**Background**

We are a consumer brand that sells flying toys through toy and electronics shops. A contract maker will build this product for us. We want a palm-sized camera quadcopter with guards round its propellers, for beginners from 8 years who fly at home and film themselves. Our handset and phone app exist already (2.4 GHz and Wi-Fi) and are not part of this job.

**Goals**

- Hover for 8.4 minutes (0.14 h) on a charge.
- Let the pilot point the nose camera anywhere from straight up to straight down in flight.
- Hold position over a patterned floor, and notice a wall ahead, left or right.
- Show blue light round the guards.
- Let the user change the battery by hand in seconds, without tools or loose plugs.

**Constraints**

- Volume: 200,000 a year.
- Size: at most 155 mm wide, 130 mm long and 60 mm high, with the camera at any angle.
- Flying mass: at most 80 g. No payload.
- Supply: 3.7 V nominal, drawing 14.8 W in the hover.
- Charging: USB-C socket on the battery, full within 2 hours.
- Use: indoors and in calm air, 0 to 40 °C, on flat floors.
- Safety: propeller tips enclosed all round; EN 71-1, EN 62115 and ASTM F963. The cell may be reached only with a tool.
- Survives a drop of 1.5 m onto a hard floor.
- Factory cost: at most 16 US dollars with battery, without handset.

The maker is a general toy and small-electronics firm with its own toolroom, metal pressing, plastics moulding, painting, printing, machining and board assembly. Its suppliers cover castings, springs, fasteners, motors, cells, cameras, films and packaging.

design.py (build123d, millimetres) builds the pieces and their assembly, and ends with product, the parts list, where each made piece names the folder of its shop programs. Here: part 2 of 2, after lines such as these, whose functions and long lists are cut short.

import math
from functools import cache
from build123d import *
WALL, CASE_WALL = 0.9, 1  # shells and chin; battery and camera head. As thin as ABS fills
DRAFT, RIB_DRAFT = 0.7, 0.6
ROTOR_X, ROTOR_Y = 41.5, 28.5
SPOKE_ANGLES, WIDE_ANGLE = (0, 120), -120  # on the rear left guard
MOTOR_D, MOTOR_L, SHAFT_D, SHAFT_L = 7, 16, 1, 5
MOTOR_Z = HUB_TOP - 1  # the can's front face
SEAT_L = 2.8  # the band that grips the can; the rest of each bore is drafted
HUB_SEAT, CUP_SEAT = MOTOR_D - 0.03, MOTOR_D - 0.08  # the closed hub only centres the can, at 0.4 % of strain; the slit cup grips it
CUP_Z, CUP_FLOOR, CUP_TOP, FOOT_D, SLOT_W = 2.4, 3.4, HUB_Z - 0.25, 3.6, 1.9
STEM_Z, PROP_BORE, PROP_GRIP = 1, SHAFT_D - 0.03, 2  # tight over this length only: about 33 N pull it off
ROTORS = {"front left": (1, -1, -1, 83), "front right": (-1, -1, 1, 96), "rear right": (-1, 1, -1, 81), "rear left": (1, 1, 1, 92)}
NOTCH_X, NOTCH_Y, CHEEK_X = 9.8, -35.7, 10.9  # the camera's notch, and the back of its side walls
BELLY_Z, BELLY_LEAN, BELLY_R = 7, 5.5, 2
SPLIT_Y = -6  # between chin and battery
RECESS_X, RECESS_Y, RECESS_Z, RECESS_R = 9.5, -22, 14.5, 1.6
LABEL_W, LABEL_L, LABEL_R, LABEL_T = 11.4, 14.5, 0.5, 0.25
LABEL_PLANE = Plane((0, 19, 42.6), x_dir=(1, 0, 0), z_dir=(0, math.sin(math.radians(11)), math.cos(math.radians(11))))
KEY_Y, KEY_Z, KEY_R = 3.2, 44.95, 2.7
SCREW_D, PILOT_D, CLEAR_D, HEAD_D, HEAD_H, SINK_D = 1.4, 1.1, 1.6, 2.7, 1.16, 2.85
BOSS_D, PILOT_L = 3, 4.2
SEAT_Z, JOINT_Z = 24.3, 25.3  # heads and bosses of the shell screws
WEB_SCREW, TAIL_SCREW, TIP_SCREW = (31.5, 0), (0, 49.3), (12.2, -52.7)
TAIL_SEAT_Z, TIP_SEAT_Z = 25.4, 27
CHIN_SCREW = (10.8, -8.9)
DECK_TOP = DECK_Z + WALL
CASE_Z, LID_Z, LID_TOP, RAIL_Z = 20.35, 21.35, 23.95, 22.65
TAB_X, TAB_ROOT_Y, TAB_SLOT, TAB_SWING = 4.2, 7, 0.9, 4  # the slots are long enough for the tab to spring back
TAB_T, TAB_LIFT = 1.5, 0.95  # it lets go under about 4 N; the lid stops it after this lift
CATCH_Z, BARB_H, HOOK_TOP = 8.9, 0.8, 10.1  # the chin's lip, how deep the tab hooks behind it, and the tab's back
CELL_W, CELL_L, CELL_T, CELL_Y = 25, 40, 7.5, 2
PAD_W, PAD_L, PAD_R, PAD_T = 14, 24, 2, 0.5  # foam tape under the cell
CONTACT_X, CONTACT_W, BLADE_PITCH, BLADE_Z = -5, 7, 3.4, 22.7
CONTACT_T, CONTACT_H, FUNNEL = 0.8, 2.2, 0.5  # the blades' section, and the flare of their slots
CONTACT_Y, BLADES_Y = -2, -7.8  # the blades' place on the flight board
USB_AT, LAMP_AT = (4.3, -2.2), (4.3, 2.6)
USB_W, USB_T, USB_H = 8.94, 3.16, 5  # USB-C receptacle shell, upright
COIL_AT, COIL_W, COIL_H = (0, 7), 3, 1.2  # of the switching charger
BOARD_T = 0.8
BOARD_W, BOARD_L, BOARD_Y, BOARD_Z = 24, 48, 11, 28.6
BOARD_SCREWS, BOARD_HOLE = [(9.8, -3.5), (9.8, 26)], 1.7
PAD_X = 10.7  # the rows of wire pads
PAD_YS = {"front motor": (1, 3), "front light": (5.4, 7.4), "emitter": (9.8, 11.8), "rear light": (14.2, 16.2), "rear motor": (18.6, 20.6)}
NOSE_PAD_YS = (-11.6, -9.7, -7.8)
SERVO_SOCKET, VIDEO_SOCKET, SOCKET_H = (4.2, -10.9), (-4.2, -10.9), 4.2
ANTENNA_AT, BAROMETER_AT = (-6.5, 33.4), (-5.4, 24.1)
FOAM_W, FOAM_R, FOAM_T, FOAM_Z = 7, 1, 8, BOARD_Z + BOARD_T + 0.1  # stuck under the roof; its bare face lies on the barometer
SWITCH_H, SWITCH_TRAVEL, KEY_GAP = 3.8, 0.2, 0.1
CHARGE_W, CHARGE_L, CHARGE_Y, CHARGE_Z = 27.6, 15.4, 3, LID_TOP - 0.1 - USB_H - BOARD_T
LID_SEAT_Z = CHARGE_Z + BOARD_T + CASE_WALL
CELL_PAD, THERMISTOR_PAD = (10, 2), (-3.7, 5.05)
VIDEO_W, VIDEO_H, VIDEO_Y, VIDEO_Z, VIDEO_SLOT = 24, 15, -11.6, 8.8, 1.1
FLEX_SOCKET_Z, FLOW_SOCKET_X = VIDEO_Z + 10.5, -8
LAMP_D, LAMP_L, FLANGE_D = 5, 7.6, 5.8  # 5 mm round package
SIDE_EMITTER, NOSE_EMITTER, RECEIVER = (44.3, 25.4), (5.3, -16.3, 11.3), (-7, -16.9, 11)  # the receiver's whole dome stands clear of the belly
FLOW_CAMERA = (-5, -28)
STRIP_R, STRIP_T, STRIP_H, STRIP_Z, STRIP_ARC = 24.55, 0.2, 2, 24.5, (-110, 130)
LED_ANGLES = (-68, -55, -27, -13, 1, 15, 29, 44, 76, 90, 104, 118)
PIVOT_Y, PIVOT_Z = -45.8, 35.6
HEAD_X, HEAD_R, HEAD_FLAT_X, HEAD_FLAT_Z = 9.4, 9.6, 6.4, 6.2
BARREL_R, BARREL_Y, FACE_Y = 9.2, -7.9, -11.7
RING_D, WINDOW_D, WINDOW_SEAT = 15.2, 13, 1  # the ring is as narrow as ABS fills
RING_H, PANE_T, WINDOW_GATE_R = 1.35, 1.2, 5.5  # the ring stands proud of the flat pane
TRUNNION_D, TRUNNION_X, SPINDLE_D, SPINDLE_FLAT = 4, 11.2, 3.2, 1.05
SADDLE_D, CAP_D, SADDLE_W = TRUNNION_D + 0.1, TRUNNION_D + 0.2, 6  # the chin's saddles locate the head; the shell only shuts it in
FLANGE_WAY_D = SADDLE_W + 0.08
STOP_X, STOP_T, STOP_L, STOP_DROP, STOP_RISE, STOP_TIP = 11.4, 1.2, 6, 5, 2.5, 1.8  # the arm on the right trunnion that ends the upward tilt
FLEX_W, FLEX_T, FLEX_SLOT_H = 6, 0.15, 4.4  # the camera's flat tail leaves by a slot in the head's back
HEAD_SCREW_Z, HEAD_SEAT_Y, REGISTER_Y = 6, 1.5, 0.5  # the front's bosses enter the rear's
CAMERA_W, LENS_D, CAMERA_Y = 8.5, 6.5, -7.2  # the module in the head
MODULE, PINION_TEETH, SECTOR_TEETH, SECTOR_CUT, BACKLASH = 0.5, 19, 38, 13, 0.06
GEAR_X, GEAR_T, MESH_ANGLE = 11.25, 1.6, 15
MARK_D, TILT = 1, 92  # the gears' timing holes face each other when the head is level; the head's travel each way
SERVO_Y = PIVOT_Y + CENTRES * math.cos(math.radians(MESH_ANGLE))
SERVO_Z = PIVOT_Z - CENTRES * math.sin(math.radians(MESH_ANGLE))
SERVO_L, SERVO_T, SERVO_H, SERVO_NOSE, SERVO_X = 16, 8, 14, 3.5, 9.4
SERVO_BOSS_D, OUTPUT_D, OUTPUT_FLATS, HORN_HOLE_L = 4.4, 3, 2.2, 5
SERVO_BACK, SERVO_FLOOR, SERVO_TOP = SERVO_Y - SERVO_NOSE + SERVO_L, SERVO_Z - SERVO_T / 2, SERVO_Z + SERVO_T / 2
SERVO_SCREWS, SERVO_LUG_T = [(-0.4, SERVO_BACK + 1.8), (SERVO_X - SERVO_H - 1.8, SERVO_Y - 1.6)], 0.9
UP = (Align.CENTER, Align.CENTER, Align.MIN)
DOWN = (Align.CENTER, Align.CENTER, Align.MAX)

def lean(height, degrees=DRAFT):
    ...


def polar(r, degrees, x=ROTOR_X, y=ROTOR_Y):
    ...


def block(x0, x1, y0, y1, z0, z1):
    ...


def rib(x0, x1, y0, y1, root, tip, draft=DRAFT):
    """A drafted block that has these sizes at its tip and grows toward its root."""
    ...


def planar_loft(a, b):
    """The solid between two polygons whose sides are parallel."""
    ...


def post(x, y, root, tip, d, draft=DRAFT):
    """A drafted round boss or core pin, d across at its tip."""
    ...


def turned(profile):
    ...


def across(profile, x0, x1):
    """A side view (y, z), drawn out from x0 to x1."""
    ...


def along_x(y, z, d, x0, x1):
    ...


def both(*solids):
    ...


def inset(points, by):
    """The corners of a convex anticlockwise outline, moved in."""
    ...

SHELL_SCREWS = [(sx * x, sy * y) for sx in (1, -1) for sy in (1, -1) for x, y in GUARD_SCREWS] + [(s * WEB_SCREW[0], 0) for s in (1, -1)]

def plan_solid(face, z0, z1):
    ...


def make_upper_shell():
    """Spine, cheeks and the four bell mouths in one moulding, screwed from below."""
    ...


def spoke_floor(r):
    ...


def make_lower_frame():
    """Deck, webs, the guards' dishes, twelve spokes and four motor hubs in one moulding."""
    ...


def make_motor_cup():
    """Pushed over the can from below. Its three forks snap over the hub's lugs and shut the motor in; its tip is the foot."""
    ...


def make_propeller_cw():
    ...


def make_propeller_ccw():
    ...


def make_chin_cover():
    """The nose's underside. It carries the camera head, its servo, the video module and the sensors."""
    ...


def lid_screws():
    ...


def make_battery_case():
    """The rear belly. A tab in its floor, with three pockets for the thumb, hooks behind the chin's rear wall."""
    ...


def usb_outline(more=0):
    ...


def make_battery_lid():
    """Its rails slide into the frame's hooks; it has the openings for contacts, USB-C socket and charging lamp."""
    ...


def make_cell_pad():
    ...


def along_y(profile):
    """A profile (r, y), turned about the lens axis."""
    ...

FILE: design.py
def to_y(solid):
    """Turns a feature that is drawn along z so that it lies along y: its (x, y) become (x, -z)."""
    return solid.rotate(Axis.X, -90)


def head_outline(wall=0):
    quarter = [(HEAD_X, HEAD_FLAT_Z), (HEAD_FLAT_X, HEAD_R)]
    half = quarter + [(-x, z) for x, z in quarter[::-1]]
    return [(p.X, p.Y) for p in inset(half + [(-x, -z) for x, z in half], wall)]


def head_block(wall, y):
    return planar_loft(*(Wire.make_polygon([(x, at, z) for x, z in head_outline(wall + lean(at))]) for at in (y, 0)))


def head_drum(wall=0):
    """The head's back: its outline, turned about the pivot."""
    upper = [(x, 0, z) for x, z in head_outline(wall) if z > 0]
    drum = Solid.revolve(Face(Wire.make_polygon([(upper[0][0], 0, 0), *upper, (upper[-1][0], 0, 0)])), -180, Axis.X)
    flank = HEAD_X - wall - 0.15
    return drum & to_y(rib(-flank, flank, -12, 12, 0, 12))


def trunnion(side, length):
    a, b, c = (side * x for x in (HEAD_X - CASE_WALL, NOTCH_X - 0.12, length))
    return along_x(0, 0, SADDLE_W, min(a, b), max(a, b)) + along_x(0, 0, TRUNNION_D, min(a, c), max(a, c))


def spindle_section(less=0):
    """Round, with one flat on the side of -x."""
    with BuildSketch() as section:
        Circle((SPINDLE_D - less) / 2)
        with Locations((less / 2 - SPINDLE_FLAT, 0)):
            Rectangle(SPINDLE_D, SPINDLE_D, align=(Align.MAX, Align.CENTER), mode=Mode.SUBTRACT)
    return section.sketch.face()


def gear_plane(y=0, z=0):
    """Its x runs along the line of centres, from the servo toward the head."""
    return Plane((GEAR_X, y, z), x_dir=(0, PIVOT_Y - SERVO_Y, PIVOT_Z - SERVO_Z), z_dir=(1, 0, 0))


def stop_arm():
    """It swings in the hollow right cheek, and lands on the cheek's solid tip."""
    plate = to_y(rib(-STOP_X - STOP_T, -STOP_X, -STOP_RISE, STOP_DROP, 0, STOP_L))
    return plate & across([(0, 2 * STOP_RISE), (STOP_L, STOP_TIP - STOP_DROP), (STOP_L, -HEAD_R), (0, -HEAD_R)], -20, 0)


def make_camera_front():
    """Faceted block and lens barrel, with both trunnions and the stop arm."""
    face_floor = FACE_Y + WINDOW_SEAT
    with BuildPart() as spindle:  # its flat faces the servo, so the pinion has only one seating
        extrude(gear_plane().offset(-0.5) * spindle_section(), GEAR_T + 0.5, dir=(1, 0, 0))
        chamfer(spindle.edges().group_by(Axis.X)[-1], 0.3)
    with BuildPart() as front:
        add(head_block(0, BARREL_Y) & along_y([(0, BARREL_Y), (BARREL_R, BARREL_Y), (12, BARREL_Y + 1.9), (12, 0), (0, 0)]))
        add(along_y([(0, FACE_Y), (BARREL_R - 0.6, FACE_Y), (BARREL_R - 0.08, FACE_Y + 0.7), (BARREL_R - 0.03, BARREL_Y + 0.3), (0, BARREL_Y + 0.3)]))
        add([trunnion(1, TRUNNION_X), trunnion(-1, GEAR_X + GEAR_T), spindle.part, stop_arm()])
        room = head_block(CASE_WALL + 0.05, BARREL_Y + 1) & along_y([(0, BARREL_Y + 1), (BARREL_R - 0.3, BARREL_Y + 1), (12, BARREL_Y + 3.1), (12, 0), (0, 0)])
        add([room, along_y([(0, face_floor + CASE_WALL), (BARREL_R - 1.15, face_floor + CASE_WALL), (BARREL_R - 1.08, BARREL_Y + 1.5), (0, BARREL_Y + 1.5)])],
            mode=Mode.SUBTRACT)
        add(to_y(post(0, 0, face_floor + 0.5, CAMERA_Y, LENS_D + 2.2)))
        for s in (1, -1):  # the screw bosses also clock the camera module, with 0.17 of play a side
            add([to_y(post(0, s * HEAD_SCREW_Z, face_floor + 0.5, REGISTER_Y, BOSS_D, RIB_DRAFT)),
                 to_y(rib(-0.8, 0.8, *sorted((s * HEAD_SCREW_Z, s * (BARREL_R - 0.6))), face_floor + 0.5, -0.3, RIB_DRAFT))])
            add(to_y(post(0, s * HEAD_SCREW_Z, REGISTER_Y, -PILOT_L, PILOT_D, 0)), mode=Mode.SUBTRACT)
        add(along_y([(0, FACE_Y), (RING_D / 2 + 0.1, FACE_Y), (RING_D / 2 + 0.1, face_floor), (LENS_D / 2 + 0.6, face_floor), (LENS_D / 2 + 0.05, face_floor + 0.4),
                     (LENS_D / 2 + 0.05, CAMERA_Y), (0, CAMERA_Y)]), mode=Mode.SUBTRACT)
        add(to_y(rib(-0.9, 0.9, WINDOW_GATE_R - 0.9, RING_D / 2 + 0.05, face_floor - 0.1, face_floor + 0.5)), mode=Mode.SUBTRACT)  # takes both gates' stubs
    return front.part


def head_registers():
    return [to_y(post(0, s * HEAD_SCREW_Z, -1, REGISTER_Y + 0.05, BOSS_D + 0.1, 3)) for s in (1, -1)]


def flex_slot():
    """It flares outward, so that the flex turns gently round its lips."""
    return to_y(rib(-FLEX_W / 2 - 0.3, FLEX_W / 2 + 0.3, -FLEX_SLOT_H / 2, FLEX_SLOT_H / 2, HEAD_R + 0.5, HEAD_R - CASE_WALL - 0.5, 25))


def make_camera_rear():
    with BuildPart() as rear:
        add(head_drum())
        add(head_drum(CASE_WALL), mode=Mode.SUBTRACT)
        for s in (1, -1):
            add(to_y(post(0, s * HEAD_SCREW_Z, 10, 0, SINK_D + 2.1, RIB_DRAFT)) & head_drum(CASE_WALL / 2))
            add([to_y(post(0, s * HEAD_SCREW_Z, 10, HEAD_SEAT_Y, SINK_D, RIB_DRAFT)), to_y(post(0, s * HEAD_SCREW_Z, 0, HEAD_SEAT_Y, CLEAR_D, 0))],
                mode=Mode.SUBTRACT)
        add(head_registers(), mode=Mode.SUBTRACT)
        add([flex_slot(), *both(along_x(0, 0, FLANGE_WAY_D, HEAD_X - 1.5, 12))], mode=Mode.SUBTRACT)
    return rear.part


def make_lens_ring():
    with BuildPart() as ring:
        Cylinder(RING_D / 2, RING_H, align=UP)
        Cylinder(WINDOW_D / 2 + 0.1, RING_H, align=UP, mode=Mode.SUBTRACT)
        chamfer(ring.edges().filter_by(GeomType.CIRCLE).group_by(Axis.Z)[-1], 0.1)
    return ring.part


def make_lens_window():
    """Flat on both faces, so that it leaves the camera's focus alone."""
    with BuildPart() as window:
        Cylinder(WINDOW_D / 2, PANE_T, align=UP)
        chamfer(window.edges().filter_by(GeomType.CIRCLE).sort_by(Axis.Z)[-1], 0.15)
    return window.part


def tooth_edges(teeth, count):
    """Involute teeth of 20 degrees, centred on +x, from gap to gap."""
    pitch = MODULE * teeth / 2
    base, root, tip = pitch * math.cos(math.radians(20)), pitch - 1.25 * MODULE, pitch + MODULE
    involute = lambda r: math.degrees(math.tan(a := math.acos(min(base / r, 1))) - a)
    half = lambda r: math.degrees((math.pi * MODULE / 4 - BACKLASH / 4) / pitch) + involute(pitch) - involute(r)
    start = max(base, root)
    edges = []
    for k in range(count):
        mid = (k - (count - 1) / 2) * 360 / teeth
        at = lambda r, side: Vector(*polar(r, mid + side * half(r), 0, 0))
        gap = lambda side: Vector(*polar(root, mid + side * 180 / teeth, 0, 0))
        for side in (-1, 1):
            edges += [Edge.make_line(gap(side), at(root, side)), Edge.make_three_point_arc(*(at(r, side) for r in (start, (start + tip) / 2, tip)))]
            edges += [Edge.make_line(at(root, side), at(start, side))] if start > root else []
        edges.append(Edge.make_line(at(tip, -1), at(tip, 1)))
    return edges


def make_tilt_pinion():
    """Teeth and flat are symmetric about the line of centres. The teeth are bevelled on the side that enters the mesh."""
    pitch = MODULE * PINION_TEETH / 2
    with BuildPart() as pinion:
        with BuildSketch():
            add(Face(Wire(tooth_edges(PINION_TEETH, PINION_TEETH))))
            add(spindle_section(0.06), mode=Mode.SUBTRACT)
            with Locations((-pitch + 2.1, 0)):
                Circle(MARK_D / 2, mode=Mode.SUBTRACT)
        extrude(amount=GEAR_T, dir=(0, 0, 1))
        add(turned([(pitch - 0.3, -0.1), (pitch + 0.7, -0.1), (pitch + 0.7, 0.4)]), mode=Mode.SUBTRACT)
    return pinion.part


def output_section(less=0):
    with BuildSketch() as section:
        Circle((OUTPUT_D - less) / 2)
        Rectangle(OUTPUT_D + 1, OUTPUT_FLATS - less, mode=Mode.INTERSECT)
    return section.sketch.face()


def make_tilt_sector():
    end = Vector(*polar(MODULE * (SECTOR_TEETH / 2 - 1.25), SECTOR_CUT * 180 / SECTOR_TEETH, 0, 0))
    hub = Vector(*polar(3, 130, 0, 0))
    flip = lambda p: Vector(p.X, -p.Y)
    rim = [*tooth_edges(SECTOR_TEETH, SECTOR_CUT), Edge.make_line(end, hub), Edge.make_three_point_arc(hub, (-3, 0), flip(hub)),
           Edge.make_line(flip(hub), flip(end))]
    with BuildPart() as sector:
        with BuildSketch():
            add(Face(Wire(rim)))
            add(output_section(0.06), mode=Mode.SUBTRACT)
            with Locations((MODULE * SECTOR_TEETH / 2 - 2.1, 0)):
                Circle(MARK_D / 2, mode=Mode.SUBTRACT)
        extrude(amount=GEAR_T, dir=(0, 0, 1))
    return sector.part


def make_foam_pad():
    # Only its top is self-adhesive. Drawn flat: in place the barometer sinks into its open underside
    with BuildPart() as pad:
        with BuildSketch():
            RectangleRounded(FOAM_W, FOAM_W, FOAM_R)
        extrude(amount=FOAM_T)
    return pad.part


def make_top_label():
    with BuildPart() as label:
        with BuildSketch():
            RectangleRounded(LABEL_W, LABEL_L, LABEL_R)
        extrude(amount=LABEL_T)
    return label.part


# ---------------------------------------------------------------- boards

def bare_board(width, length, holes):
    with BuildPart() as board:
        with BuildSketch():
            RectangleRounded(width, length, 1)
            for x, y, d in holes:
                with Locations((x, y)):
                    Circle(d / 2, mode=Mode.SUBTRACT)
        extrude(amount=BOARD_T)
    return board.part


def make_flight_board():
    return bare_board(BOARD_W, BOARD_L, [(s * x, y - BOARD_Y, BOARD_HOLE) for x, y in BOARD_SCREWS for s in (1, -1)])


def make_charge_board():
    return bare_board(CHARGE_W, CHARGE_L, [(x, y - CHARGE_Y, BOARD_HOLE) for x, y in lid_screws()[:2]])


# ---------------------------------------------------------------- bought parts

def make_screw(length):
    with BuildPart() as screw:
        add(turned([(0, -length), (0.15, -length), (SCREW_D / 2, 1.12 - length), (SCREW_D / 2, 0), (HEAD_D / 2, 0), (HEAD_D / 2, 0.65), (0.95, HEAD_H),
                    (0, HEAD_H)]))
        with Locations((0, 0, HEAD_H)):
            for angle in (0, 90):
                Box(1.5, 0.35, 1.3, rotation=(0, 0, angle), mode=Mode.SUBTRACT)
    return screw.part


def make_motor_can():
    with BuildPart() as can:
        Cylinder(MOTOR_D / 2, MOTOR_L, align=DOWN)
        fillet(can.edges().group_by(Axis.Z)[-1], 0.4)
        Cylinder(1.25, 0.5, align=UP)  # the front bush
        with Locations((0, 0, -MOTOR_L)):
            Cylinder(MOTOR_D / 2 - 0.5, 0.8, mode=Mode.SUBTRACT)
        with Locations((0, 0, 0.5)):
            Hole(SHAFT_D / 2 + 0.03, MOTOR_L - 1.5)
    return can.part


def make_motor_shaft():
    with BuildPart() as shaft:
        with Locations((0, 0, SHAFT_L)):
            Cylinder(SHAFT_D / 2, SHAFT_L + MOTOR_L - 3, align=DOWN)
        chamfer(shaft.edges().group_by(Axis.Z)[-1], 0.1)
    return shaft.part


def make_servo_case():
    """About its output, which points to +x. It lies on its side, on two lugs."""
    with BuildPart() as lugs:
        for (x, y), way in zip(SERVO_SCREWS, (-90, 0)):
            with BuildSketch(Plane((x, y - SERVO_Y, -SERVO_T / 2)).rotated((0, 0, way))):
                Circle(BOSS_D / 2)
                Rectangle(3, BOSS_D, align=(Align.MIN, Align.CENTER))
                Circle(CLEAR_D / 2, mode=Mode.SUBTRACT)
            extrude(amount=SERVO_LUG_T)
    with BuildPart() as case:
        add(block(SERVO_X - SERVO_H, SERVO_X, -SERVO_NOSE, SERVO_L - SERVO_NOSE, -SERVO_T / 2, SERVO_T / 2))
        fillet(case.edges().filter_by(Axis.X), 0.8)
        add([lugs.part, along_x(0, 0, SERVO_BOSS_D, SERVO_X, CHEEK_X + 0.1)])
        add(along_x(0, 0, OUTPUT_D + 0.08, SERVO_X - 3, CHEEK_X + 0.1), mode=Mode.SUBTRACT)
    return case.part


def make_servo_output():
    with BuildPart() as output:
        Cylinder(OUTPUT_D / 2, GEAR_X - SERVO_X + 2.9, align=DOWN)
        extrude(output_section(), GEAR_T - 0.1)
        chamfer(output.edges().group_by(Axis.Z)[-1], 0.2)
        with Locations((0, 0, GEAR_T)):
            Hole(PILOT_D / 2, HORN_HOLE_L)
    return output.part


def make_nose_camera():
    """Sensor, holder and lens barrel; it looks along +z from the holder's front face."""
    height = CAMERA_Y - FACE_Y - WINDOW_SEAT - 0.3
    with BuildPart() as camera:
        Box(CAMERA_W, CAMERA_W, 2.2, align=DOWN)
        Cylinder(LENS_D / 2, height, align=UP)
        with Locations((0, 0, height)):
            Cone(1.3, 2.6, 0.5, align=DOWN, mode=Mode.SUBTRACT)
    return camera.part


def make_flow_camera():
    """The same kind, with a pinhole lens in its flat front."""
    with BuildPart() as camera:
        Box(8, 8, 3.6, align=UP)
        Cylinder(1.3, 0.6, align=DOWN)
    return camera.part


def make_video_module():
    """It stands across the chin, its parts toward the nose."""
    with BuildPart() as module:
        add(block(-VIDEO_W / 2, VIDEO_W / 2, -BOARD_T / 2, BOARD_T / 2, 0, VIDEO_H))
        add([block(-1, 6, -1.3, 0, 1, 8), block(-8.5, -3.5, -1.3, 0, 2, 7)])  # video and radio chips
        add([block(x - FLEX_W / 2 - 0.6, x + FLEX_W / 2 + 0.6, -1.5, 0, FLEX_SOCKET_Z - VIDEO_Z - 1.2, FLEX_SOCKET_Z - VIDEO_Z + 1.2)
             for x in (0, FLOW_SOCKET_X)])  # sockets of the two cameras' tails
    return module.part


def round_lamp(legs):
    """A 5 mm package that looks along +z from the front of its flange."""
    with BuildPart() as lamp:
        Cylinder(LAMP_D / 2, LAMP_L, align=UP)
        fillet(lamp.edges().sort_by(Axis.Z)[-1], LAMP_D / 2 - 0.01)
        Cylinder(FLANGE_D / 2, 1, align=DOWN)
        with Locations(*[(x, 0, -1) for x in legs]):
            Box(0.5, 0.5, 1.2, align=DOWN)
    return lamp.part


def make_ir_emitter():
    return round_lamp((-1.27, 1.27))


def make_ir_receiver():
    return round_lamp((-1.7, 0, 1.7))


def make_led_strip():
    """As it lies round the rear left guard, about that rotor's axis."""
    start, end = STRIP_ARC
    with BuildPart() as strip:
        with BuildSketch(Plane.XZ.rotated((0, 0, start))):
            with Locations((STRIP_R + STRIP_T / 2, 0)):
                Rectangle(STRIP_T, STRIP_H)
        revolve(axis=Axis.Z, revolution_arc=end - start)
        add([block(STRIP_R + 0.1, STRIP_R + 0.7, -1, 1, -0.3, 0.3).rotate(Axis.Z, a) for a in LED_ANGLES])
    return strip.part


def make_cell():
    with BuildPart() as cell:
        add(block(-CELL_W / 2, CELL_W / 2, 2, CELL_L, 0, CELL_T))
        fillet(cell.edges().filter_by(Axis.Y), 2)
        add(block(2 - CELL_W / 2, CELL_W / 2 - 2, 0, 2, CELL_T / 2 - 1.5, CELL_T / 2 + 1.5))  # taped tabs
    return cell.part


def make_contact_blades():
    """Hangs under the flight board, from z = 0."""
    low = BLADE_Z - CONTACT_H / 2 - BOARD_Z
    with BuildPart() as plug:
        add([block(x - CONTACT_T / 2, x + CONTACT_T / 2, 1, CONTACT_Y - BLADES_Y + 0.5, low, low + CONTACT_H) for x in (-BLADE_PITCH / 2, BLADE_PITCH / 2)])
        chamfer(plug.edges().filter_by(Axis.Z).group_by(Axis.Y)[-1], 0.3)
        add(block(-CONTACT_W / 2, CONTACT_W / 2, -1.5, 1.5, low - 0.1, 0))
    return plug.part


def make_contact_block():
    base, half = CHARGE_Z + BOARD_T, CONTACT_T / 2
    side = [(half + FUNNEL, -2.5), (half, -1.5), (half, 1.5)]
    slot = plan_solid(Face(Wire.make_polygon(side + [(-x, y) for x, y in side[::-1]])), BLADE_Z - CONTACT_H / 2 - 0.4 - base, 7)
    with BuildPart() as socket:
        add(block(-CONTACT_W / 2, CONTACT_W / 2, -2.5, 2.5, 0, LID_TOP - 0.1 - base))
        with Locations((-BLADE_PITCH / 2, 0), (BLADE_PITCH / 2, 0)):
            add(slot, mode=Mode.SUBTRACT)
    return socket.part


def make_usb_socket():
    with BuildPart() as socket:
        extrude(usb_outline(), USB_H)
        add(plan_solid(usb_outline(-0.3), 0.6, USB_H), mode=Mode.SUBTRACT)
        Box(6.7, 0.7, USB_H - 1, align=UP)
    return socket.part


def make_charger_coil():
    with BuildPart() as coil:
        Box(COIL_W, COIL_W, COIL_H, align=UP)
    return coil.part


def make_switch():
    with BuildPart() as switch:
        Box(4.5, 4.5, SWITCH_H - 1, align=UP)
        with Locations((0, 0, SWITCH_H - 1)):
            Hole(1.28, 0.8 + SWITCH_TRAVEL)
    return switch.part


def make_switch_plunger():
    with BuildPart() as plunger:
        with Locations((0, 0, SWITCH_H)):
            Cylinder(1.25, 1.8, align=DOWN)
    return plunger.part


def make_socket():
    with BuildPart() as socket:
        Box(5.5, 3.2, SOCKET_H, align=UP)
        add([block(-2.1, 2.1, -1.1, 1.1, 1.2, SOCKET_H), block(-0.6, 0.6, 1, 1.6, 1.2, SOCKET_H)], mode=Mode.SUBTRACT)
    return socket.part


def make_plug():
    with BuildPart() as plug:
        add([block(-2.11, 2.11, -1.11, 1.11, 1.2, SOCKET_H + 0.9), block(-0.55, 0.55, 1, 1.5, 1.4, SOCKET_H)])  # with its key
    return plug.part


def make_antenna():
    """A quarter wave of stiff wire, bent to lie in the tail, clear of the flight board's planes."""
    with BuildPart() as wire:
        with BuildLine():
            FilletPolyline((0, 0, 0), (0, 0, 2), (0, 12.8, 2), (17.4, 12.8, 2), radius=1.4)
        with BuildSketch():
            Circle(0.4)
        sweep()
    return wire.part


# ---------------------------------------------------------------- wiring

def lead(colour, points, first, last, d=0.6):
    """A lead through these points; a point that starts with a name lies on that body."""
    bodies = [p[0] if isinstance(p[0], str) else "airframe" for p in points]
    spots = [Vector(*p[-3:]) for p in points]
    ways = [Vector(first), *((b - a).normalized() + (c - b).normalized() for a, b, c in zip(spots, spots[1:], spots[2:])), Vector(last)]
    return {"d": d, "finish": colour + " plastic", "through": [[n, list(p), list(w.normalized())] for n, p, w in zip(bodies, spots, ways)]}


def loop_to_pad(side, y):
    """The end of a lead: up beside the flight board, over its edge and down into its pad, which is soldered from above."""
    top = BOARD_Z + BOARD_T
    return [(side * (PAD_X + out), y, top + up) for out, up in ((5.2, -2.8), (3.3, -0.9), (3.2, 0.6), (1.6, 2.2), (0, 0.6), (0, 0))]


def motor_lead(name, k):
    side, end, hand, _ = ROTORS[name]
    off = 0.3 * (2 * k - 1) * end

    def along(r, z):
        x, y = polar(off, WIDE_ANGLE + 90, *polar(r, WIDE_ANGLE))
        return side * x, end * y, z

    pad = PAD_YS["front motor" if end < 0 else "rear motor"][k]
    run = [along(0.3, MOTOR_Z - MOTOR_L + 0.4), along(2.3, CUP_FLOOR + 0.45), along(4.3, 6), along(4.4, 12.4), along(6.3, spoke_floor(6.3) + 0.55),
           along(14, spoke_floor(14) + 0.6),
           along(22, spoke_floor(22) + 0.6), along(25.3, 22.4), along(28.5, 24.6), (side * 21.5, pad * 0.55 + end * 1.2, 26.1)]
    return lead({-1: ("red", "blue"), 1: ("white", "black")}[hand][k], run + loop_to_pad(side, pad), (0, 0, -1), (0, 0, -1))


def light_lead(side, end, k):
    z = STRIP_Z + 0.5 - k
    at = lambda r, a: (side * polar(r, a)[0], end * polar(r, a)[1], z)
    pad = PAD_YS["front light" if end < 0 else "rear light"][k]
    run = [at(STRIP_R + 0.5, STRIP_ARC[0] + 1), at(STRIP_R + 0.8, WIDE_ANGLE + 4), at(STRIP_R + 1.6, WIDE_ANGLE - 6), (side * 20.5, pad * 0.6 + end * 2, 25.8)]
    return lead(("red", "black")[k], run + loop_to_pad(side, pad), Vector(run[1]) - Vector(run[0]), (0, 0, -1))


def side_emitter_lead(side, k):
    x, z = SIDE_EMITTER
    y, pad = 2.54 * k - 1.27, PAD_YS["emitter"][k]
    run = [(side * (x - 2.2), y, z), (side * 36, y * 2, 26.8), (side * WEB_SCREW[0], y * 2.4, 27.5), (side * 21, pad * 0.6, 27)]
    return lead(("red", "white")[k], run + loop_to_pad(side, pad), (-side, 0, 0), (0, 0, -1))


def over_to_pad(x, y):
    """From the nose, over the flight board's front edge and down into a pad."""
    top = BOARD_Z + BOARD_T
    return [(x, -17.5, top - 1), (x, y / 2 - 8.7, top + 3.6), (x, y, top + 1.6), (x, y, top)]


def nose_leads():
    x, y, z = NOSE_EMITTER
    leads = [lead(c, [(x + s * 1.27, y + 2, z), (x + s * 1.27, y + 2.4, z + 4), (x + 3 + s, -16, 22), *over_to_pad(PAD_X, NOSE_PAD_YS[k])], (0, 0.3, 1), (0, 0, -1))
             for k, (c, s) in enumerate((("red", 1), ("white", -1)))]
    x, y, z = RECEIVER
    leads += [lead(c, [(x + dx, y, z + 2.2), (x + dx * 0.6 - 4, y - 0.5, 17), (dx * 0.4 - 12, y - 0.7, 22), *over_to_pad(-PAD_X, pad)], (0, 0, 1), (0, 0, -1))
              for c, dx, pad in zip(("blue", "black", "red"), (-1.7, 0, 1.7), NOSE_PAD_YS)]
    top = BOARD_Z + BOARD_T + SOCKET_H + 0.9
    for k, dx in enumerate((-1.25, 0, 1.25)):
        x, y = SERVO_SOCKET[0] + dx, SERVO_SOCKET[1]
        leads.append(lead(("brown", "red", "orange")[k], [(x + 2, SERVO_BACK, SERVO_Z + 1), (x + 1.5, -16.6, 34.5), (x, y - 2.4, top + 2.6), (x, y, top)],
                          (0, 1, 0), (0, 0, -1)))
        x, y = VIDEO_SOCKET[0] + dx, VIDEO_SOCKET[1]
        run = [(x - 2, VIDEO_Y - 0.4, 22.4), (x - 2, -14.8, 24.6), (x - 1.5, -15.8, 31), (x - 0.5, y - 2.6, top + 2.6), (x, y, top)]
        leads.append(lead(("black", "red", "yellow")[k], run, (0, -1, 0), (0, 0, -1)))
    # The nose camera's tail lies over the servo in an S, whose 22 mm of slack pay out the 15 mm that the head draws at each end of its tilt.
    head = [("camera", 0, PIVOT_Y + y, PIVOT_Z + z) for y, z in ((CAMERA_Y + 2.2, -2.5), (0, -1), (HEAD_R - 1, 0.8))]
    fold = [(0, SERVO_Y + y, SERVO_TOP + z) for y, z in ((-2, 0.6), (7, 0.6), (9, 2.6), (7, 4.6), (3, 4.6), (1, 6.6), (3, 8.6), (12, 8.4), (17, 3))]
    socket_y = VIDEO_Y - 1.5
    leads.append(lead("orange", [*head, *fold, (0, socket_y - 1.6, FLEX_SOCKET_Z + 6), (0, socket_y - 1.6, FLEX_SOCKET_Z + 1.6), (0, socket_y, FLEX_SOCKET_Z)],
                      (0, 1, 0), (0, 1, 0), FLEX_T))
    leads.append(lead("orange", [(FLOW_CAMERA[0], FLOW_CAMERA[1] + 4, RECESS_Z + 3.8), (FLOW_SOCKET_X + 1.2, -18.5, FLEX_SOCKET_Z),
                                 (FLOW_SOCKET_X, socket_y, FLEX_SOCKET_Z)], (0, 1, 0), (0, 1, 0), FLEX_T))
    x, y = CELL_PAD
    leads += [lead(c, [("battery", s * (x - 2), CELL_Y, 11.8), ("battery", s * (x - 1.3), CELL_Y - 2.6, 14), ("battery", s * x, y, CHARGE_Z)],
                   (0, -1, 0), (0, 0.5, 1), 1.4) for c, s in (("red", -1), ("black", 1))]
    x, y = THERMISTOR_PAD
    leads.append(lead("white", [("battery", x, CELL_Y, 12.4), ("battery", x, CELL_Y - 1.2, 14.6), ("battery", x, y - 1.8, CHARGE_Z - 0.9),
                                ("battery", x, y, CHARGE_Z)], (0, -1, 0), (0, 1, 1)))
    return leads


if __name__ == "__main__":
    can, shaft, cup, screw, long_screw = make_motor_can(), make_motor_shaft(), make_motor_cup(), make_screw(4), make_screw(5)
    cw, ccw, strip, emitter, socket, plug = make_propeller_cw(), make_propeller_ccw(), make_led_strip(), make_ir_emitter(), make_socket(), make_plug()
    motors = [Pos(sx * ROTOR_X, sy * ROTOR_Y, MOTOR_Z) for sx, sy, _, _ in ROTORS.values()]
    spins = [(m * Rot(0, 0, angle), hand) for m, (_, _, hand, angle) in zip(motors, ROTORS.values())]
    head, from_below, facing_front = Pos(0, PIVOT_Y, PIVOT_Z), Rot(180, 0, 0), Rot(90, 0, 0)
    pinion_at, sector_at = gear_plane(PIVOT_Y, PIVOT_Z).location, gear_plane(SERVO_Y, SERVO_Z).location
    board_top, charge_top = BOARD_Z + BOARD_T, CHARGE_Z + BOARD_T

    shell_seats = [(x, y, SEAT_Z) for x, y in SHELL_SCREWS] + [(*TAIL_SCREW, TAIL_SEAT_Z)] + [(s * TIP_SCREW[0], TIP_SCREW[1], TIP_SEAT_Z) for s in (1, -1)]
    assembly = Compound(children=[
        Pos() * make_lower_frame(),  # Lower frame-1
        Pos() * make_upper_shell(),  # Upper shell-1
        Pos() * make_chin_cover(),  # Chin cover-1
        LABEL_PLANE.location * make_top_label(),  # Top label-1
        *[m * can for m in motors],  # Motor can
        *[m * shaft for m in motors],  # Motor shaft
        *[Pos(sx * ROTOR_X, sy * ROTOR_Y) * Rot(0, 0, 90 - 90 * sx) * cup for sx, sy, _, _ in ROTORS.values()],  # Motor cup
        *[at * cw for at, hand in spins if hand < 0],  # Propeller CW
        *[at * ccw for at, hand in spins if hand > 0],  # Propeller CCW
        *[Pos(sx * ROTOR_X, sy * ROTOR_Y, STRIP_Z) * Rot(90 - 90 * sy, 90 - 90 * sx, 0) * strip for sx, sy, _, _ in ROTORS.values()],  # LED strip
        *[Pos(s * SIDE_EMITTER[0], 0, SIDE_EMITTER[1]) * Rot(0, 90 * s, 90) * emitter for s in (1, -1)],  # IR emitter
        Pos(*NOSE_EMITTER) * facing_front * emitter,  # IR emitter-3
        Pos(*RECEIVER) * from_below * make_ir_receiver(),  # IR receiver-1
        Pos(*FLOW_CAMERA, RECESS_Z + WALL) * make_flow_camera(),  # Flow camera-1
        Pos(0, VIDEO_Y, VIDEO_Z) * make_video_module(),  # Video module-1
        Pos(0, SERVO_Y, SERVO_Z) * make_servo_case(),  # Tilt servo case-1
        sector_at * make_servo_output(),  # Tilt servo output-1
        sector_at * make_tilt_sector(),  # Tilt sector-1
        sector_at * Pos(0, 0, GEAR_T) * screw,  # Horn screw-1
        pinion_at * make_tilt_pinion(),  # Tilt pinion-1
        head * make_camera_front(),  # Camera front-1
        head * make_camera_rear(),  # Camera rear-1
        head * Pos(0, CAMERA_Y, 0) * facing_front * make_nose_camera(),  # Nose camera-1
        head * Pos(0, FACE_Y + WINDOW_SEAT, 0) * facing_front * make_lens_window(),  # Lens window-1
        head * Pos(0, FACE_Y + WINDOW_SEAT, 0) * facing_front * make_lens_ring(),  # Lens ring-1
        Pos(0, BOARD_Y, BOARD_Z) * make_flight_board(),  # Flight board-1
        Pos(0, KEY_Y, board_top) * make_switch(),  # Power switch-1
        Pos(0, KEY_Y, board_top) * make_switch_plunger(),  # Switch plunger-1
        Pos(CONTACT_X, BLADES_Y, BOARD_Z) * make_contact_blades(),  # Contact blades-1
        Pos(*ANTENNA_AT, board_top) * make_antenna(),  # Antenna-1
        Pos(*BAROMETER_AT, FOAM_Z) * make_foam_pad(),  # Foam pad-1
        *[Pos(*at, board_top) * socket for at in (SERVO_SOCKET, VIDEO_SOCKET)],  # Signal socket
        *[Pos(*at, board_top) * plug for at in (SERVO_SOCKET, VIDEO_SOCKET)],  # Signal plug
        Pos() * make_battery_case(),  # Battery case-1
        Pos() * make_battery_lid(),  # Battery lid-1
        Pos(0, CELL_Y + 22, BELLY_Z + CASE_WALL) * make_cell_pad(),  # Cell pad-1
        Pos(0, CELL_Y, BELLY_Z + CASE_WALL + PAD_T) * make_cell(),  # Cell-1
        Pos(0, CHARGE_Y, CHARGE_Z) * make_charge_board(),  # Charge board-1
        Pos(CONTACT_X, CONTACT_Y, charge_top) * make_contact_block(),  # Contact block-1
        Pos(*USB_AT, charge_top) * make_usb_socket(),  # USB socket-1
        Pos(*COIL_AT, charge_top) * make_charger_coil(),  # Charger coil-1
        *[Pos(*at) * from_below * screw for at in shell_seats],  # Shell screw
        *[Pos(s * CHIN_SCREW[0], CHIN_SCREW[1], DECK_TOP) * screw for s in (1, -1)],  # Chin screw
        *[Pos(s * x, y, board_top) * screw for x, y in BOARD_SCREWS for s in (1, -1)],  # Board screw
        *[Pos(x, y, SERVO_FLOOR + SERVO_LUG_T) * screw for x, y in SERVO_SCREWS],  # Servo screw
        *[head * Pos(0, HEAD_SEAT_Y, s * HEAD_SCREW_Z) * Rot(-90, 0, 0) * screw for s in (1, -1)],  # Camera screw
        *[Pos(x, y, LID_SEAT_Z) * long_screw for x, y in lid_screws()],  # Battery screw
    ])

    copies = lambda name, count: [f"{name}-{k + 1}" for k in range(count)]
    propellers = ["Propeller CW-1", "Propeller CCW-1", "Propeller CW-2", "Propeller CCW-2"]
    grey, black = "#bdbdbb plastic", "#232325 plastic"
    made = lambda folder, material, finish: {"folder": folder, "material": material, "finish": finish}
    bought = lambda what, material, finish, grams: {"bought": what, "material": material, "finish": finish, "grams": grams}
    motor, servo = "coreless motor 7 x 16, shaft 1, 3.7 V, 19000 rpm/V, 0.46 ohm", "micro servo 2 g with potentiometer and two lugs, 3.7 V, 0.02 N m"
    switch = "tactile switch 4.5 x 4.5 x 3.8, 1.6 N, travel 0.2, 12 V 50 mA"
    put = lambda names, way, travel: {"put": [names] if isinstance(names, str) else names, "from": way, "travel": travel}
    above, below, ahead, behind = [0, 0, 1], [0, 0, -1], [0, -1, 0], [0, 1, 0]
    spin = lambda turns: {name: hand * 360 * turns for name, (_, _, hand, _) in ROTORS.items()}

    product = {
        "name": "Mini camera quadcopter with prop guards (toy drone)",
        "yearly": 200000,
        "pieces": {
            "Lower frame": made("lower_frame", "ABS", grey),
            "Upper shell": made("upper_shell", "ABS", grey),
            "Chin cover": made("chin_cover", "ABS", grey),
            "Motor cup": made("motor_cup", "ABS", grey),
            "Battery case": made("battery_case", "ABS", grey),
            "Battery lid": made("battery_lid", "ABS", grey),
            "Propeller CW": made("propeller_cw", "PP", "#38383a plastic"),
            "Propeller CCW": made("propeller_ccw", "PP", "#38383a plastic"),
            "Camera front": made("camera_front", "ABS", black),
            "Camera rear": made("camera_rear", "ABS", black),
            "Lens ring": made("lens_ring", "ABS", "chrome"),
            "Lens window": made("lens_window", "acrylic", "#2a3140 clear"),
            "Tilt pinion": made("tilt_pinion", "acetal (POM)", "white plastic"),
            "Tilt sector": made("tilt_sector", "acetal (POM)", "white plastic"),
            "Top label": made("top_label", "PET", "#0c0c0c plastic"),
            "Cell pad": made("cell_pad", "foam", "black rubber"),
            "Foam pad": made("foam_pad", "foam", "black rubber"),
            "Flight board": made("flight_board", "FR4", "green"),
            "Charge board": made("charge_board", "FR4", "green"),
            "Motor can": bought(motor, "steel, nickel plated", "nickel", 2.5),
            "Motor shaft": bought(motor, "stainless steel", "steel", 0.15),
            "Tilt servo case": bought(servo, "plastic", black, 1.9),
            "Tilt servo output": bought(servo, "acetal", "white plastic", 0.1),
            "Nose camera": bought("camera module 720p with lens, 8.5 x 8.5, 2.8 V, on a flex tail 6 x 90", "plastic and glass", "#16233a plastic", 0.4),
            "Flow camera": bought("optical flow camera module VGA, 8 x 8, 2.8 V", "plastic and glass", black, 0.3),
            "Video module": bought("Wi-Fi video module for two cameras, 3.7 V 0.9 W", "FR4", "#17406b plastic", 1.1),
            "IR emitter": bought("infrared LED 5 mm, 940 nm, 1.3 V 50 mA", "epoxy", black, 0.2),
            "IR receiver": bought("infrared receiver 38 kHz, 5 mm dome, 3 V", "epoxy", black, 0.2),
            "LED strip": bought("self-adhesive flexible LED strip 2 mm, 12 blue LEDs with resistors, 3.7 V 0.15 W", "polyimide", "white plastic", 0.1)
            | {"flexible": True},
            "Cell": bought("lithium polymer pouch cell 752540, 3.7 V, 0.6 Ah, 30 C, with 10k thermistor", "cell in aluminium foil", "aluminium", 14),
            "Contact blades": bought("battery blade connector, 2 poles, 15 A, male", "brass in nylon", black, 0.35),
            "Contact block": bought("battery blade connector, 2 poles, 15 A, female", "phosphor bronze in nylon", black, 0.3),
            "USB socket": bought("USB-C socket, upright, 5 high, 6 pins, 5 V 3 A", "stainless steel", "steel", 0.35),
            "Charger coil": bought("power inductor 3 x 3 x 1.2, 2.2 uH, 1.5 A", "ferrite and copper", black, 0.05),
            "Power switch": bought(switch, "plastic and steel", black, 0.09),
            "Switch plunger": bought(switch, "plastic", black, 0.01),
            "Signal socket": bought("wire-to-board socket 1.25 mm, 3 ways, upright, 1 A", "nylon", "white plastic", 0.07),
            "Signal plug": bought("wire-to-board plug 1.25 mm, 3 ways, 1 A", "nylon", "white plastic", 0.04),
            "Antenna": bought("antenna wire 2.4 GHz, 31 mm", "tinned copper", "tin", 0.06),
            **{name + " screw": {"bought": "TAPPING 1.4x4", "finish": "nickel"} for name in ("Shell", "Chin", "Board", "Servo", "Camera", "Horn")},
            "Battery screw": {"bought": "TAPPING 1.4x5", "finish": "nickel"},
        },
        "bodies": {
            "airframe": ["Lower frame-1"],
            **{name + " rotor": [f"Motor shaft-{k + 1}", propellers[k]] for k, name in enumerate(ROTORS)},
            "camera": ["Camera front-1", "Camera rear-1", "Nose camera-1", "Lens window-1", "Lens ring-1", "Tilt pinion-1", *copies("Camera screw", 2)],
            "sector": ["Tilt servo output-1", "Tilt sector-1", "Horn screw-1"],
            "plunger": ["Switch plunger-1"],
            "battery": ["Battery case-1", "Battery lid-1", "Cell pad-1", "Cell-1", "Charge board-1", "Contact block-1", "USB socket-1", "Charger coil-1",
                        *copies("Battery screw", 4)],
        },
        "joins": [
            *[[c, "Lower frame-1", "press"] for c in copies("Motor can", 4)],
            *[[a, b, "press"] for a, b in zip(copies("Motor cup", 4), copies("Motor can", 4))],
            *[[c, "Lower frame-1", "snap"] for c in copies("Motor cup", 4)],
            *[[a, b, "press"] for a, b in zip(propellers, copies("Motor shaft", 4))],
            ["Tilt pinion-1", "Camera front-1", "press"], ["Tilt sector-1", "Tilt servo output-1", "press"],
            *[[c, "Lower frame-1", "glue"] for c in copies("LED strip", 4)],
            *[[c, "Camera front-1", "glue"] for c in ("Nose camera-1", "Lens window-1", "Lens ring-1")],
            *[[c, "Chin cover-1", "glue"] for c in ("IR emitter-3", "IR receiver-1", "Flow camera-1", "Video module-1")],
            ["Top label-1", "Upper shell-1", "glue"], ["Cell pad-1", "Battery case-1", "glue"], ["Cell-1", "Cell pad-1", "glue"],
            ["Foam pad-1", "Upper shell-1", "glue"],
            *[[c, "Flight board-1", "solder"] for c in ("Power switch-1", "Contact blades-1", "Antenna-1", *copies("Signal socket", 2))],
            *[[c, "Charge board-1", "solder"] for c in ("Contact block-1", "USB socket-1", "Charger coil-1")],
            *[[a, b, "press"] for a, b in zip(copies("Signal plug", 2), copies("Signal socket", 2))],
        ],
        "joints": [
            *[{"name": name, "type": "hinge", "on": "airframe", "moves": name + " rotor", "at": [sx * ROTOR_X, sy * ROTOR_Y, MOTOR_Z], "axis": above}
              for name, (sx, sy, _, _) in ROTORS.items()],
            # The servo sets the range, from a zero that is trimmed on a level head and stored in the controller.
            # Turned by hand, the head stops at 96 degrees each way: upward by its arm in the right cheek, downward on the servo's case.
            {"name": "camera tilt", "type": "hinge", "on": "airframe", "moves": "camera", "at": [0, PIVOT_Y, PIVOT_Z], "axis": [-1, 0, 0], "range": [-TILT, TILT]},
            {"name": "servo", "type": "hinge", "on": "airframe", "moves": "sector", "at": [GEAR_X, SERVO_Y, SERVO_Z], "axis": [-1, 0, 0],
             "range": [s * TILT * PINION_TEETH / SECTOR_TEETH for s in (-1, 1)]},
            {"name": "power switch", "type": "slide", "on": "airframe", "moves": "plunger", "at": [0, KEY_Y, board_top + SWITCH_H], "axis": below,
             "range": [0, SWITCH_TRAVEL]},
            {"name": "battery slide", "type": "slide", "on": "airframe", "moves": "battery", "at": [0, SPLIT_Y, RAIL_Z], "axis": behind, "range": [0, 42],
             "comes_out": True, "after": {"battery latch": TAB_SWING}, "holds_by": ["Battery case-1", "Chin cover-1"]},
        ],
        "limbs": [{"name": "battery latch", "of": "Battery case-1",
                   "box": [[-TAB_X - 0.4, SPLIT_Y - 4, BELLY_Z - 1], [TAB_X + 0.4, TAB_ROOT_Y - 0.8, CATCH_Z + 1.5]],
                   "at": [0, TAB_ROOT_Y - 0.8, BELLY_Z + CASE_WALL - TAB_T / 2], "axis": [-1, 0, 0], "range": [0, TAB_SWING]}],
        "stops": [{"joint": "battery slide", "at": 0, "between": ["Battery case-1", "Chin cover-1"]}],
        "couples": [{"follows": "servo", "drive": "camera tilt", "ratio": -PINION_TEETH / SECTOR_TEETH, "between": ["Tilt sector-1", "Tilt pinion-1"]}],
        "drives": [
            *[{"joint": name, "by": [f"Motor can-{k + 1}", f"Motor shaft-{k + 1}"], "rated": 0.00075, "peak": 0.0015, "speed": 41000 * 6}
              for k, name in enumerate(ROTORS)],
            {"joint": "camera tilt", "by": ["Tilt servo case-1", "Tilt servo output-1"], "rated": 0.004, "peak": 0.009, "speed": 180},
        ],
        "balances": True,  # it flies
        # Rails: VBAT, 3.7 V, 4.2 A in the hover, 11 A at full throttle and 13 A at the motors' peak, from the cell (18 A) through its protection
        #   (about 18 A) and the blade connector (15 A); 3 V, 0.15 A, from the flight board's regulator; 5 V, 0.5 A, from the USB-C socket to the charger.
        # The switching charger loses 0.2 W, which the pack's 65 cm2 of skin shed at a rise of about 3 K; the cell's thermistor stops the charge at 45 C.
        # Rotor motors: VBAT, 1.4 A each in the hover, 2.6 A at full throttle and 3 A at peak, switched by Q1 to Q4 (5 A, 20 A in a pulse);
        #   a pair of leads each under the wide spoke. A jammed one draws up to 7.5 A: the shunt shows it, and all four are off within 20 ms.
        # Tilt servo: VBAT through Q9, 0.2 A, and a pulse from the controller, by three leads to the left socket; its potentiometer is inside it.
        # Video module: VBAT through Q9, 0.25 A, and a serial line, by three leads to the right socket. It feeds each camera by its flex tail.
        # LED strips: VBAT, 40 mA each, switched by Q5. Infrared emitters: VBAT, 29 mA pulses, switched by Q6 to Q8.
        # Receiver: 3 V, 1 mA, from a port pin that is low while the aircraft is off, and a lead to a controller input. Shunt amplifier: VBAT through Q9.
        # The power switch wakes and stops the controller; the emergency stop is on the handset, and pull-downs keep the motors off in reset.
        "cables": [
            *[motor_lead(name, k) for name in ROTORS for k in (0, 1)],
            *[light_lead(sx, sy, k) for sx, sy, _, _ in ROTORS.values() for k in (0, 1)],
            *[side_emitter_lead(s, k) for s in (1, -1) for k in (0, 1)],
            *nose_leads(),
        ],
        # Leads are laid beside the flight board, looped over its edges and soldered from above before the upper shell goes on, and the pack's
        # before its lid; they have no steps of their own
        "order": [
            {"put": ["Lower frame-1"]},
            *[put([f"Motor can-{k}", f"Motor shaft-{k}"], below, 25) for k in range(1, 5)],
            put(copies("Motor cup", 4), below, 20),
            put(copies("LED strip", 4), above, 10),
            put(copies("IR emitter", 2), above, 10),
            {"group": "head", "steps": [
                {"put": ["Camera front-1"]}, put("Lens window-1", ahead, 5), put("Lens ring-1", ahead, 5), put("Nose camera-1", behind, 15),
                put("Camera rear-1", behind, 10), put(copies("Camera screw", 2), behind, 14)]},
            {"group": "drive", "steps": [{"put": ["Tilt servo case-1", "Tilt servo output-1"]}, put("Tilt sector-1", [1, 0, 0], 5)]},
            {"group": "nose", "steps": [
                {"put": ["Chin cover-1"]}, {"put": ["IR emitter-3"], "path": [[0, 3.6, 0], [0, 0, 30]]}, put("IR receiver-1", above, 30),
                put("Flow camera-1", above, 25), put("Video module-1", above, 25), put("@drive", above, 20), put(copies("Servo screw", 2), above, 12),
                put("@head", above, 25), put("Tilt pinion-1", [1, 0, 0], 8)]},
            put("@nose", below, 40),
            put(copies("Chin screw", 2), above, 10),
            put("Horn screw-1", [1, 0, 0], 8),
            {"group": "flight controller", "steps": [
                {"put": ["Flight board-1"]}, put(["Power switch-1", "Switch plunger-1"], above, 8),
                put(["Antenna-1", *copies("Signal socket", 2)], above, 8), put("Contact blades-1", below, 8)]},
            put("@flight controller", above, 20),
            put(copies("Board screw", 4), above, 10),
            put(copies("Signal plug", 2), above, 8),
            {"group": "top", "steps": [{"put": ["Upper shell-1"]}, put("Foam pad-1", below, 12)]},
            put("@top", above, 30),
            put(copies("Shell screw", len(shell_seats)), below, 25),
            put(propellers, above, 12),
            put("Top label-1", list(LABEL_PLANE.z_dir), 5),
            {"group": "charger", "steps": [{"put": ["Charge board-1"]}, put(["Contact block-1", "USB socket-1", "Charger coil-1"], above, 8)]},
            {"group": "pack", "steps": [
                {"put": ["Battery case-1"]}, put("Cell pad-1", above, 15), put("Cell-1", above, 15), put("@charger", above, 10),
                put("Battery lid-1", above, 15), put(copies("Battery screw", 4), above, 12)]},
            put("@pack", behind, 65),  # its latch rides over the chin's lip and drops behind it
        ],
        "show": [
            {"light": True, "seconds": 0.4},
            {"move": spin(2), "seconds": 1},
            {"move": spin(6) | {"camera tilt": 90}, "seconds": 1.3, "steady": True},
            {"move": spin(12) | {"camera tilt": -90}, "seconds": 2, "steady": True},
            {"move": spin(16) | {"camera tilt": 0}, "seconds": 1.3, "steady": True},
        ],
        # The key's gap scatters by 0.17: at the tight end the roof rests on the switch with 1.2 N of its 1.6, at the loose end a press takes 10 N.
        "tolerances": {
            "Upper shell": {"datums": [[WEB_SCREW[0] + 1, 0, JOINT_Z]], "features": [{"at": [0, KEY_Y, board_top + SWITCH_H + KEY_GAP], "place": 0.08}]},
            "Lower frame": {"datums": [[WEB_SCREW[0] + 1.1, 0, JOINT_Z]],
                            "features": [{"at": [s * (x + 1), y, BOARD_Z], "place": 0.08} for x, y in BOARD_SCREWS[:1] for s in (1, -1)]},
            # These bores carry the motors' torque by their grip alone, and are tight over their whole bands.
            "Motor cup": {"features": [{"at": [0, 0, MOTOR_Z - MOTOR_L + SEAT_L / 2], "d": CUP_SEAT, "size": [-0.04, 0.05]}]},
            **{name: {"features": [{"at": [0, 0, SHAFT_L - PROP_GRIP / 2], "d": PROP_BORE, "size": [-0.05, 0.01]}]} for name in ("Propeller CW", "Propeller CCW")},
        },
        "spec": {"size": [140, 113, 47], "grams": 62, "volts": 3.7, "watts": 14.8, "run_hours": 0.14, "use": "toy"},
    }
